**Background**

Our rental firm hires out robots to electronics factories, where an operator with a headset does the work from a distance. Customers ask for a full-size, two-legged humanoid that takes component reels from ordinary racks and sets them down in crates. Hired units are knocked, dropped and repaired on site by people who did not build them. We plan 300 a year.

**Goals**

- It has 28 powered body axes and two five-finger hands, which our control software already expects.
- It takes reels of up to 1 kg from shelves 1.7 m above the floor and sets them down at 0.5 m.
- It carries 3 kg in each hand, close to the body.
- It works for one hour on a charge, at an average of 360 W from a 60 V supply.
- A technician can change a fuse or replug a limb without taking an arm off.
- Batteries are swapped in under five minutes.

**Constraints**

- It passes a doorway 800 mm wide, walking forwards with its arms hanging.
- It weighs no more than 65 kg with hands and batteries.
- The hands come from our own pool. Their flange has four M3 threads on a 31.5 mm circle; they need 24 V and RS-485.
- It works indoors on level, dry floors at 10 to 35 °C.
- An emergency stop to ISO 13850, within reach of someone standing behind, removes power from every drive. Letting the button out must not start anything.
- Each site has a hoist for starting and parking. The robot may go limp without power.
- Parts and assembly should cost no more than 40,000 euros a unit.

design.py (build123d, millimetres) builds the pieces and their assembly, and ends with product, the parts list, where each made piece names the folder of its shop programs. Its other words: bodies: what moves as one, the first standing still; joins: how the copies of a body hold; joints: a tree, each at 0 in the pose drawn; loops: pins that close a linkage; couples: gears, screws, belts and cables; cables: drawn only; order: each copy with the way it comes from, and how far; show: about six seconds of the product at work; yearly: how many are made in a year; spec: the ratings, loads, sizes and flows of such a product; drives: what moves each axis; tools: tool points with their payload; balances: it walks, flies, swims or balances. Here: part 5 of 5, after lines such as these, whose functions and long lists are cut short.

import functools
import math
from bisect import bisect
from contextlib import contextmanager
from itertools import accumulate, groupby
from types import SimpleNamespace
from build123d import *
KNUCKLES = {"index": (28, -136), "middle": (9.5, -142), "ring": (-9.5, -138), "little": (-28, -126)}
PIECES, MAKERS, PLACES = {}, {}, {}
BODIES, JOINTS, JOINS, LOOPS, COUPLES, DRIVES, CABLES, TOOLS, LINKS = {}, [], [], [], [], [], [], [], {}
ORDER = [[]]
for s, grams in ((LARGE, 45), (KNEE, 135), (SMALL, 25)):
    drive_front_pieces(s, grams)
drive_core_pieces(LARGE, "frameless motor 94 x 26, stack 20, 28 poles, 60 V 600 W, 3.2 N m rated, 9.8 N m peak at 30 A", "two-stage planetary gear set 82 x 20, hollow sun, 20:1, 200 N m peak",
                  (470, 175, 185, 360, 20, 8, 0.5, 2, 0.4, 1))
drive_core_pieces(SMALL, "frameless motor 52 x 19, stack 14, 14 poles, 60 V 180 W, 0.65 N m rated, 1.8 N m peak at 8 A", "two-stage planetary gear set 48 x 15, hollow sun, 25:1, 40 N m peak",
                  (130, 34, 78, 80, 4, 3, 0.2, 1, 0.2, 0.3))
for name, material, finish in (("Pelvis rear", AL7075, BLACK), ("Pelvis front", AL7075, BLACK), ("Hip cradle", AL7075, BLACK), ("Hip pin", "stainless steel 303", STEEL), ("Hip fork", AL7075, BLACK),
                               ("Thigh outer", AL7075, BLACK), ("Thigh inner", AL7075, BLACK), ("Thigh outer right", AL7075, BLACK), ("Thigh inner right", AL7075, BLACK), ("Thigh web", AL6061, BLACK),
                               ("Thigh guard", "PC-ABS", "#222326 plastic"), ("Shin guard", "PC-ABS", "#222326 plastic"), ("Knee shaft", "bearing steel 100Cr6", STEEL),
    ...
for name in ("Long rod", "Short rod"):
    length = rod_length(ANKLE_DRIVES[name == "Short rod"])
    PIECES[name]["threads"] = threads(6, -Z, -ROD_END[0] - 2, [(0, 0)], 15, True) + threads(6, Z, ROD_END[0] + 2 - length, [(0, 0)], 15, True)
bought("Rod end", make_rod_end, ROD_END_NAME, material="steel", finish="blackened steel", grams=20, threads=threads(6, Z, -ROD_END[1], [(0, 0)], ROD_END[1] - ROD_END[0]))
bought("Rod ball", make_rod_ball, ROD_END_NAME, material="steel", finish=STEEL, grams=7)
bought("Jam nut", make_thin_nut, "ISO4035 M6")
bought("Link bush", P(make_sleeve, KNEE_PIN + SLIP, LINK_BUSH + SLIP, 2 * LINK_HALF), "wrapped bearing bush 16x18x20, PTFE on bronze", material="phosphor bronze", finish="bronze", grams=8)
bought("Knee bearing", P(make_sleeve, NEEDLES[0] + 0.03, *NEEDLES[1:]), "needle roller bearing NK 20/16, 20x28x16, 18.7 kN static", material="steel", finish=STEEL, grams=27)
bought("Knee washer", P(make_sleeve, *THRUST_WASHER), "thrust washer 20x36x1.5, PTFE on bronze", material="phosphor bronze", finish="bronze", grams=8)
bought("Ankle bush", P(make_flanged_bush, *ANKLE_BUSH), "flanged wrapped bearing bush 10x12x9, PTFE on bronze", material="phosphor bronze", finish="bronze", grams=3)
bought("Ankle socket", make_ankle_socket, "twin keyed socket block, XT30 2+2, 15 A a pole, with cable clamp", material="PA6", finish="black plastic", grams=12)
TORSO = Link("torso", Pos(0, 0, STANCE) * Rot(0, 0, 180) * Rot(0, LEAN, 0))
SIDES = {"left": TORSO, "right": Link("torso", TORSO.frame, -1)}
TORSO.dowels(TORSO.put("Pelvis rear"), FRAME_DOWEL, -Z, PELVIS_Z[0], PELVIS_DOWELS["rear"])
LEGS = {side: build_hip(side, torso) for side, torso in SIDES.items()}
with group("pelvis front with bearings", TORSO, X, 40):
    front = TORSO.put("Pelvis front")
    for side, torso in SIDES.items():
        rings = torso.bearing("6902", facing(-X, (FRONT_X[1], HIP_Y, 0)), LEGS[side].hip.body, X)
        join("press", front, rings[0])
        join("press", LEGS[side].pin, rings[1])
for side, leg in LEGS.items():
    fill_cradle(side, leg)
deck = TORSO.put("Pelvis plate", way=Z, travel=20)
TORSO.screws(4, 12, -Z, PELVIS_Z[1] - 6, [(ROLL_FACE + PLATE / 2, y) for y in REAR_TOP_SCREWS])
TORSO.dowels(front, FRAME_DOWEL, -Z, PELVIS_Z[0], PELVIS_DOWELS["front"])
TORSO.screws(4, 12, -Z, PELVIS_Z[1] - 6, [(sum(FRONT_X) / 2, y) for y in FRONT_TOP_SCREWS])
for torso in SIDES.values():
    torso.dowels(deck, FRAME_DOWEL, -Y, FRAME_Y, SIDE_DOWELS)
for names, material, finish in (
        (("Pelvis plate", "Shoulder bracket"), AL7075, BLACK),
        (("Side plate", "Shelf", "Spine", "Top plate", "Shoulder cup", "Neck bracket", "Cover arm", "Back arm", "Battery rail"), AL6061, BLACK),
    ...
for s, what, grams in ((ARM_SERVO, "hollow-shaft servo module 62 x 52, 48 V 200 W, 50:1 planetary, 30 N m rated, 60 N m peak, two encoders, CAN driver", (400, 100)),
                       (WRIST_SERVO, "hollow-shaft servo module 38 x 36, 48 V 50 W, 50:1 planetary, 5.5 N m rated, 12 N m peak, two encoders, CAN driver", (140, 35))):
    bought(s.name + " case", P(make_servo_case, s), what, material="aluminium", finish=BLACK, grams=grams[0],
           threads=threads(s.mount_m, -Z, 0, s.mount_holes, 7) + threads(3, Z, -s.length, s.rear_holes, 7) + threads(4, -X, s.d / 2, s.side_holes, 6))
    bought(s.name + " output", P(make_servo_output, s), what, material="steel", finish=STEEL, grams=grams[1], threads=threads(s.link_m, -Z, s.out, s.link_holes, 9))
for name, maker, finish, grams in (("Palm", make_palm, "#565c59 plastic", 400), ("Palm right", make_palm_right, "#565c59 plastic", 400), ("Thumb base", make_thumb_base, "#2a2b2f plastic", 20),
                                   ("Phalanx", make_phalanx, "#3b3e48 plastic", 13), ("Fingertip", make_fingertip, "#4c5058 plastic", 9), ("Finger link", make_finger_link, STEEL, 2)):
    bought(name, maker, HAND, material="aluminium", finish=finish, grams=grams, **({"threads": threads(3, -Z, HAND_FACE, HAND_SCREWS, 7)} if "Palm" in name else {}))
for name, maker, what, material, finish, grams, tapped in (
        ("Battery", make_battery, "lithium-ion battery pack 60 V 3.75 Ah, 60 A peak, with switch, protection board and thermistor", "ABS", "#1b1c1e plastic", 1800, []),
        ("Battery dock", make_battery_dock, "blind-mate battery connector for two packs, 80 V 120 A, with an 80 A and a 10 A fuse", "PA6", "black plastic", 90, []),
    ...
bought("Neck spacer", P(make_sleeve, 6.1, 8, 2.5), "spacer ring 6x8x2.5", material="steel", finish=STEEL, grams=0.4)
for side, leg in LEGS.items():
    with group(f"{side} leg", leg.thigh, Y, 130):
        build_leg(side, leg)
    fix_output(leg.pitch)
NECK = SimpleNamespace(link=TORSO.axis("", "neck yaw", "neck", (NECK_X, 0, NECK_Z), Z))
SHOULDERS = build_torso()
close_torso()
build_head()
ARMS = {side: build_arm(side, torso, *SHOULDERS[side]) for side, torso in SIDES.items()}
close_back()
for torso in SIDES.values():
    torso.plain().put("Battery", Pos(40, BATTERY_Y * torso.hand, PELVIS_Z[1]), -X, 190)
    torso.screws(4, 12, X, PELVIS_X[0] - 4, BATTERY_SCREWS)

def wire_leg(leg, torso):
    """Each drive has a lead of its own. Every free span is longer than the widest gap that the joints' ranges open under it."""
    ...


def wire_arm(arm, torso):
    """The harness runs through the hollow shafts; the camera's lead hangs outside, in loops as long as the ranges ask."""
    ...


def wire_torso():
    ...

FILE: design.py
for side, torso in SIDES.items():
    wire_leg(LEGS[side], torso)
    wire_arm(ARMS[side], torso)
wire_torso()


def copies(piece):
    shape = MAKERS[piece]()
    return [place * shape for place in PLACES[piece]]


if __name__ == "__main__":
    assembly = Compound(children=[
        *copies("Pelvis rear"),  # Pelvis rear
        *copies("Dowel 4x12"),  # Dowel 4x12
        *copies("Hip housing"),  # Hip housing
        *copies("Hip roller outer"),  # Hip roller outer
        *copies("Hip roller inner"),  # Hip roller inner
        *copies("Hip seal"),  # Hip seal
        *copies("Hip flange"),  # Hip flange
        *copies("Dowel 6x14"),  # Dowel 6x14
        *copies("Hip ring gear"),  # Hip ring gear
        *copies("Hip carrier"),  # Hip carrier
        *copies("Hip sun"),  # Hip sun
        *copies("Screw M5x16"),  # Screw M5x16
        *copies("Hip mid shield"),  # Hip mid shield
        *copies("Bearing 6802 outer"),  # Bearing 6802 outer
        *copies("Bearing 6802 inner"),  # Bearing 6802 inner
        *copies("Hip rotor shaft"),  # Hip rotor shaft
        *copies("Hip stator"),  # Hip stator
        *copies("Hip rotor"),  # Hip rotor
        *copies("Hip rotor magnet"),  # Hip rotor magnet
        *copies("Hip encoder rod"),  # Hip encoder rod
        *copies("Hip output magnet"),  # Hip output magnet
        *copies("Hip wave spring"),  # Hip wave spring
        *copies("Hip end shield"),  # Hip end shield
        *copies("Hip driver board"),  # Hip driver board
        *copies("Screw M2.5x6"),  # Screw M2.5x6
        *copies("Hip cap"),  # Hip cap
        *copies("Hip grommet"),  # Hip grommet
        *copies("Screw M3x10"),  # Screw M3x10
        *copies("Screw M4x12"),  # Screw M4x12
        *copies("Hip cradle"),  # Hip cradle
        *copies("Hip pin"),  # Hip pin
        *copies("Hip fork"),  # Hip fork
        *copies("Pelvis plate"),  # Pelvis plate
        *copies("Pelvis front"),  # Pelvis front
        *copies("Bearing 6902 outer"),  # Bearing 6902 outer
        *copies("Bearing 6902 inner"),  # Bearing 6902 inner
        *copies("Thigh outer"),  # Thigh outer
        *copies("Knee housing"),  # Knee housing
        *copies("Knee roller outer"),  # Knee roller outer
        *copies("Knee roller inner"),  # Knee roller inner
        *copies("Knee flange"),  # Knee flange
        *copies("Screw M5x20"),  # Screw M5x20
        *copies("Knee crank"),  # Knee crank
        *copies("Dowel 20x32"),  # Dowel 20x32
        *copies("Thigh web"),  # Thigh web
        *copies("Screw M5x12"),  # Screw M5x12
        *copies("Ankle socket"),  # Ankle socket
        *copies("Knee shaft"),  # Knee shaft
        *copies("Button screw M6x16"),  # Button screw M6x16
        *copies("Knee washer"),  # Knee washer
        *copies("Shank"),  # Shank
        *copies("Knee bearing"),  # Knee bearing
        *copies("Ankle bush"),  # Ankle bush
        *copies("Ankle cross"),  # Ankle cross
        *copies("Dowel 10x18"),  # Dowel 10x18
        *copies("Front block"),  # Front block
        *copies("Rear block"),  # Rear block
        *copies("Foot"),  # Foot
        *copies("Sole"),  # Sole
        *copies("Dowel 10x45"),  # Dowel 10x45
        *copies("Ankle housing"),  # Ankle housing
        *copies("Ankle roller outer"),  # Ankle roller outer
        *copies("Ankle roller inner"),  # Ankle roller inner
        *copies("Ankle seal"),  # Ankle seal
        *copies("Ankle flange"),  # Ankle flange
        *copies("Ankle ring gear"),  # Ankle ring gear
        *copies("Ankle carrier"),  # Ankle carrier
        *copies("Ankle sun"),  # Ankle sun
        *copies("Screw M2.5x16"),  # Screw M2.5x16
        *copies("Ankle mid shield"),  # Ankle mid shield
        *copies("Bearing 688 outer"),  # Bearing 688 outer
        *copies("Bearing 688 inner"),  # Bearing 688 inner
        *copies("Ankle rotor shaft"),  # Ankle rotor shaft
        *copies("Ankle stator"),  # Ankle stator
        *copies("Ankle rotor"),  # Ankle rotor
        *copies("Ankle rotor magnet"),  # Ankle rotor magnet
        *copies("Ankle encoder rod"),  # Ankle encoder rod
        *copies("Ankle output magnet"),  # Ankle output magnet
        *copies("Ankle wave spring"),  # Ankle wave spring
        *copies("Ankle end shield"),  # Ankle end shield
        *copies("Ankle driver board"),  # Ankle driver board
        *copies("Screw M2x6"),  # Screw M2x6
        *copies("Ankle cap"),  # Ankle cap
        *copies("Ankle grommet"),  # Ankle grommet
        *copies("Screw M2x10"),  # Screw M2x10
        *copies("Screw M3x8"),  # Screw M3x8
        *copies("Ankle crank"),  # Ankle crank
        *copies("Long rod"),  # Long rod
        *copies("Jam nut"),  # Jam nut
        *copies("Rod end"),  # Rod end
        *copies("Rod ball"),  # Rod ball
        *copies("Screw M6x25"),  # Screw M6x25
        *copies("Short rod"),  # Short rod
        *copies("Shin guard"),  # Shin guard
        *copies("Knee link"),  # Knee link
        *copies("Link bush"),  # Link bush
        *copies("Dowel 16x60"),  # Dowel 16x60
        *copies("Thigh inner"),  # Thigh inner
        *copies("Thigh guard"),  # Thigh guard
        *copies("Button screw M3x10"),  # Button screw M3x10
        *copies("Thigh outer right"),  # Thigh outer right
        *copies("Knee crank right"),  # Knee crank right
        *copies("Thigh inner right"),  # Thigh inner right
        *copies("Battery rail"),  # Battery rail
        *copies("Battery dock"),  # Battery dock
        *copies("Side plate"),  # Side plate
        *copies("Back post"),  # Back post
        *copies("Shoulder cup"),  # Shoulder cup
        *copies("Screw M4x16"),  # Screw M4x16
        *copies("Shelf"),  # Shelf
        *copies("Inertial unit"),  # Inertial unit
        *copies("Spine"),  # Spine
        *copies("Motion computer"),  # Motion computer
        *copies("Vision computer"),  # Vision computer
        *copies("Standoff"),  # Standoff
        *copies("Power board"),  # Power board
        *copies("Screw M3x6"),  # Screw M3x6
        *copies("Hand converter"),  # Hand converter
        *copies("Screw M3x20"),  # Screw M3x20
        *copies("Arm converter"),  # Arm converter
        *copies("Computer converter"),  # Computer converter
        *copies("Drive shunt"),  # Drive shunt
        *copies("Screw M3x30"),  # Screw M3x30
        *copies("Arm shunt"),  # Arm shunt
        *copies("Fan"),  # Fan
        *copies("Camera joint"),  # Camera joint
        *copies("Top plate"),  # Top plate
        *copies("Grommet 10x8"),  # Grommet 10x8
        *copies("Wrist servo case"),  # Wrist servo case
        *copies("Wrist servo output"),  # Wrist servo output
        *copies("Dowel 3x8"),  # Dowel 3x8
        *copies("Contactor"),  # Contactor
        *copies("Chest cover"),  # Chest cover
        *copies("Cover arm"),  # Cover arm
        *copies("Tapping screw"),  # Tapping screw
        *copies("Speaker"),  # Speaker
        *copies("Screw M3x16"),  # Screw M3x16
        *copies("Cable clamp"),  # Cable clamp
        *copies("Side cover"),  # Side cover
        *copies("Waist cover"),  # Waist cover
        *copies("Twin grommet"),  # Twin grommet
        *copies("Side cover right"),  # Side cover right
        *copies("Waist cover right"),  # Waist cover right
        *copies("Collar"),  # Collar
        *copies("Lifting eye"),  # Lifting eye
        *copies("Neck bracket"),  # Neck bracket
        *copies("Grommet 6x4.5"),  # Grommet 6x4.5
        *copies("Screw M3x12"),  # Screw M3x12
        *copies("Head frame"),  # Head frame
        *copies("Head camera"),  # Head camera
        *copies("Lens baffle"),  # Lens baffle
        *copies("Lidar"),  # Lidar
        *copies("Visor"),  # Visor
        *copies("Head trim"),  # Head trim
        *copies("Head trim right"),  # Head trim right
        *copies("Head lid"),  # Head lid
        *copies("Neck spacer"),  # Neck spacer
        *copies("Bearing 686 outer"),  # Bearing 686 outer
        *copies("Bearing 686 inner"),  # Bearing 686 inner
        *copies("Neck pin"),  # Neck pin
        *copies("Ear cap"),  # Ear cap
        *copies("Shoulder bracket"),  # Shoulder bracket
        *copies("Arm servo case"),  # Arm servo case
        *copies("Arm servo output"),  # Arm servo output
        *copies("Dowel 4x10"),  # Dowel 4x10
        *copies("Shoulder drum"),  # Shoulder drum
        *copies("Button screw M4x8"),  # Button screw M4x8
        *copies("Yoke bracket"),  # Yoke bracket
        *copies("Grommet 14x11.5"),  # Grommet 14x11.5
        *copies("Upper bracket"),  # Upper bracket
        *copies("Upper rear"),  # Upper rear
        *copies("Upper front"),  # Upper front
        *copies("Lead clip"),  # Lead clip
        *copies("Elbow cover left"),  # Elbow cover left
        *copies("Elbow cover right"),  # Elbow cover right
        *copies("Elbow bracket"),  # Elbow bracket
        *copies("Forearm bracket"),  # Forearm bracket
        *copies("Wrist crank"),  # Wrist crank
        *copies("Dowel 6x8"),  # Dowel 6x8
        *copies("Wrist bush"),  # Wrist bush
        *copies("Wrist frame"),  # Wrist frame
        *copies("Screw M2.5x8"),  # Screw M2.5x8
        *copies("Wrist link"),  # Wrist link
        *copies("Forearm cheek"),  # Forearm cheek
        *copies("Forearm rear"),  # Forearm rear
        *copies("Forearm front"),  # Forearm front
        *copies("Screw M4x10"),  # Screw M4x10
        *copies("Elbow right"),  # Elbow right
        *copies("Elbow left"),  # Elbow left
        *copies("Yoke rear"),  # Yoke rear
        *copies("Yoke front"),  # Yoke front
        *copies("Hand bracket"),  # Hand bracket
        *copies("Palm"),  # Palm
        *copies("Phalanx"),  # Phalanx
        *copies("Fingertip"),  # Fingertip
        *copies("Finger link"),  # Finger link
        *copies("Thumb base"),  # Thumb base
        *copies("Camera stalk"),  # Camera stalk
        *copies("Wrist camera"),  # Wrist camera
        *copies("Wrist cover"),  # Wrist cover
        *copies("Palm right"),  # Palm right
        *copies("Back cover"),  # Back cover
        *copies("Back arm"),  # Back arm
        *copies("Stop guard"),  # Stop guard
        *copies("Stop button"),  # Stop button
        *copies("Panel nut"),  # Panel nut
        *copies("Power button"),  # Power button
        *copies("Data port"),  # Data port
        *copies("Status light"),  # Status light
        *copies("Screw M3x50"),  # Screw M3x50
        *copies("Battery"),  # Battery
    ])


def both(joint, left, right=None):
    return {f"left {joint}": left, f"right {joint}": left if right is None else right}


def grip(side, curl):
    return {**{f"{side} {name} finger": curl for name in KNUCKLES}, f"{side} thumb swing": 1.8 * curl, f"{side} thumb": curl / 3}


def squat(depth):
    return {**both("hip pitch", -0.55 * depth), **both("knee", depth), **both("ankle pitch", -0.45 * depth)}


def stride(side, lift):
    return {f"{side} {joint}": share * lift for joint, share in (("hip pitch", -0.7), ("knee", 1), ("ankle pitch", -0.3), ("hip yaw", 0.4), ("hip roll", 0.2), ("ankle roll", -0.2))}


def arm_pose(side, *angles):
    return dict(zip((f"{side} {joint}" for joint in ("shoulder pitch", "shoulder roll", "arm twist", "elbow", "forearm twist", "wrist 1", "wrist 2")), angles))


SHOW = [({**arm_pose("left", -62, 14, -10, 52, 20, -10, 20), "neck pitch": -40, "neck yaw": 16, "left thumb swing": 70}, 1),
        ({**grip("left", 42), **arm_pose("right", -56, 6, -40, 66, -20, -10, 20), "neck yaw": -16, "right thumb swing": 70}, 0.9),
        ({**arm_pose("left", 6, 8, -14, 0, -70, 16, -10), **grip("right", 42), "neck pitch": -20}, 0.7),
        ({**arm_pose("right", 12, 0, -42, 14, -70, 16, -10), **stride("left", 50), "neck yaw": 24}, 0.7),
        (stride("left", 0), 0.4), ({**stride("right", 50), "neck yaw": -10}, 0.5), (stride("right", 0), 0.4),
        ({**squat(44), **arm_pose("left", -22, 6, -16, 58, -80, -24, 0), **arm_pose("right", -16, -4, -44, 72, -80, -24, 0), "neck pitch": 0, "neck yaw": 0}, 0.9),
        ({**grip("left", 0), **grip("right", 0)}, 0.4),
        ({**squat(0), **arm_pose("left", *[0] * 7), **arm_pose("right", *[0] * 7)}, 0.8)]

product = {
    "name": "Kuavo 4 Pro teleoperated humanoid robot",
    "yearly": 300,
    "pieces": {name: PIECES[name] for name in PLACES},
    "bodies": BODIES,
    "joints": JOINTS,
    "joins": JOINS,
    "loops": LOOPS,
    "couples": COUPLES,
    "drives": DRIVES,
    "tools": TOOLS,
    "balances": True,
    # Rail   Source                              Volts  Amps (peak)  Feeds, each by its own plug-in fuse and socket on the power board
    # pack   two packs, the dock's 10 A fuse     60     3 (4)        computer converter
    # logic  computer converter                  24     5 (8)        motion computer (inertial unit), vision computer (cameras, lidar, speaker), fans, lamps, stop circuit
    # drive  the dock's 80 A fuse, 2 contactors  60     12 (80)      the drives below, arm converter (20 A fuse), hand converter, and a shunt regulator that holds 70 V in braking
    # arms   arm converter                       48     8 (20)       arms, wrists, neck, and a shunt regulator that holds 52 V in braking
    # hands  hand converter                      24     3 (6)        both hands
    # Load                           Amps (peak)  Fuse  Plug            Cores, mm2  Cable, mm
    # each hip, knee and shoulder    10 (30)      20    XT30            2.5         8, with two pairs that loop its bus through it
    # each ankle drive               3 (8)        7     Micro-Fit, XT30 0.75        both in 6.5 to the thigh's socket, then 4 each
    # shoulder roll, twist, elbow    12.5 (20)    15    XT30            1.0, PTFE   7 to the shoulder, 5 to the elbow
    # forearm twist and wrists       3 (8)        5     Micro-Fit       0.35, PTFE  in the same, then 3.5
    # hand                           1.3 (3)      3     Micro-Fit       0.25, PTFE  in the same, then 3
    # The drivers limit what they draw to these peaks: full torque and full speed don't come together. Each bus ends in 120 ohms, on the power board or in its last plug.
    # Each leg and shoulder pitch motor has its own driver board, which reads the rotor's ring magnet and, through the hollow shaft, the output's absolute angle.
    # Arm and neck modules have their drivers and encoders inside (CAN), the hands likewise (RS-485). There are no brakes: without power the robot hangs by its lifting eyes.
    # Each of the stop button's two contacts drops a self-holding relay and a contactor: all 40 drives lose their supply, and the computers stay on and are told.
    # Letting it out starts nothing: that takes the operator's reset, through the motion computer and both contactors' mirror contacts. The power button switches off the logic rail, and so all else.
    "cables": CABLES,
    "order": ORDER[0],
    "show": [{"move": move, "seconds": seconds} for move, seconds in SHOW],
    "spec": {"grams": 61500, "volts": 60, "watts": 360, "run_hours": 1},
}
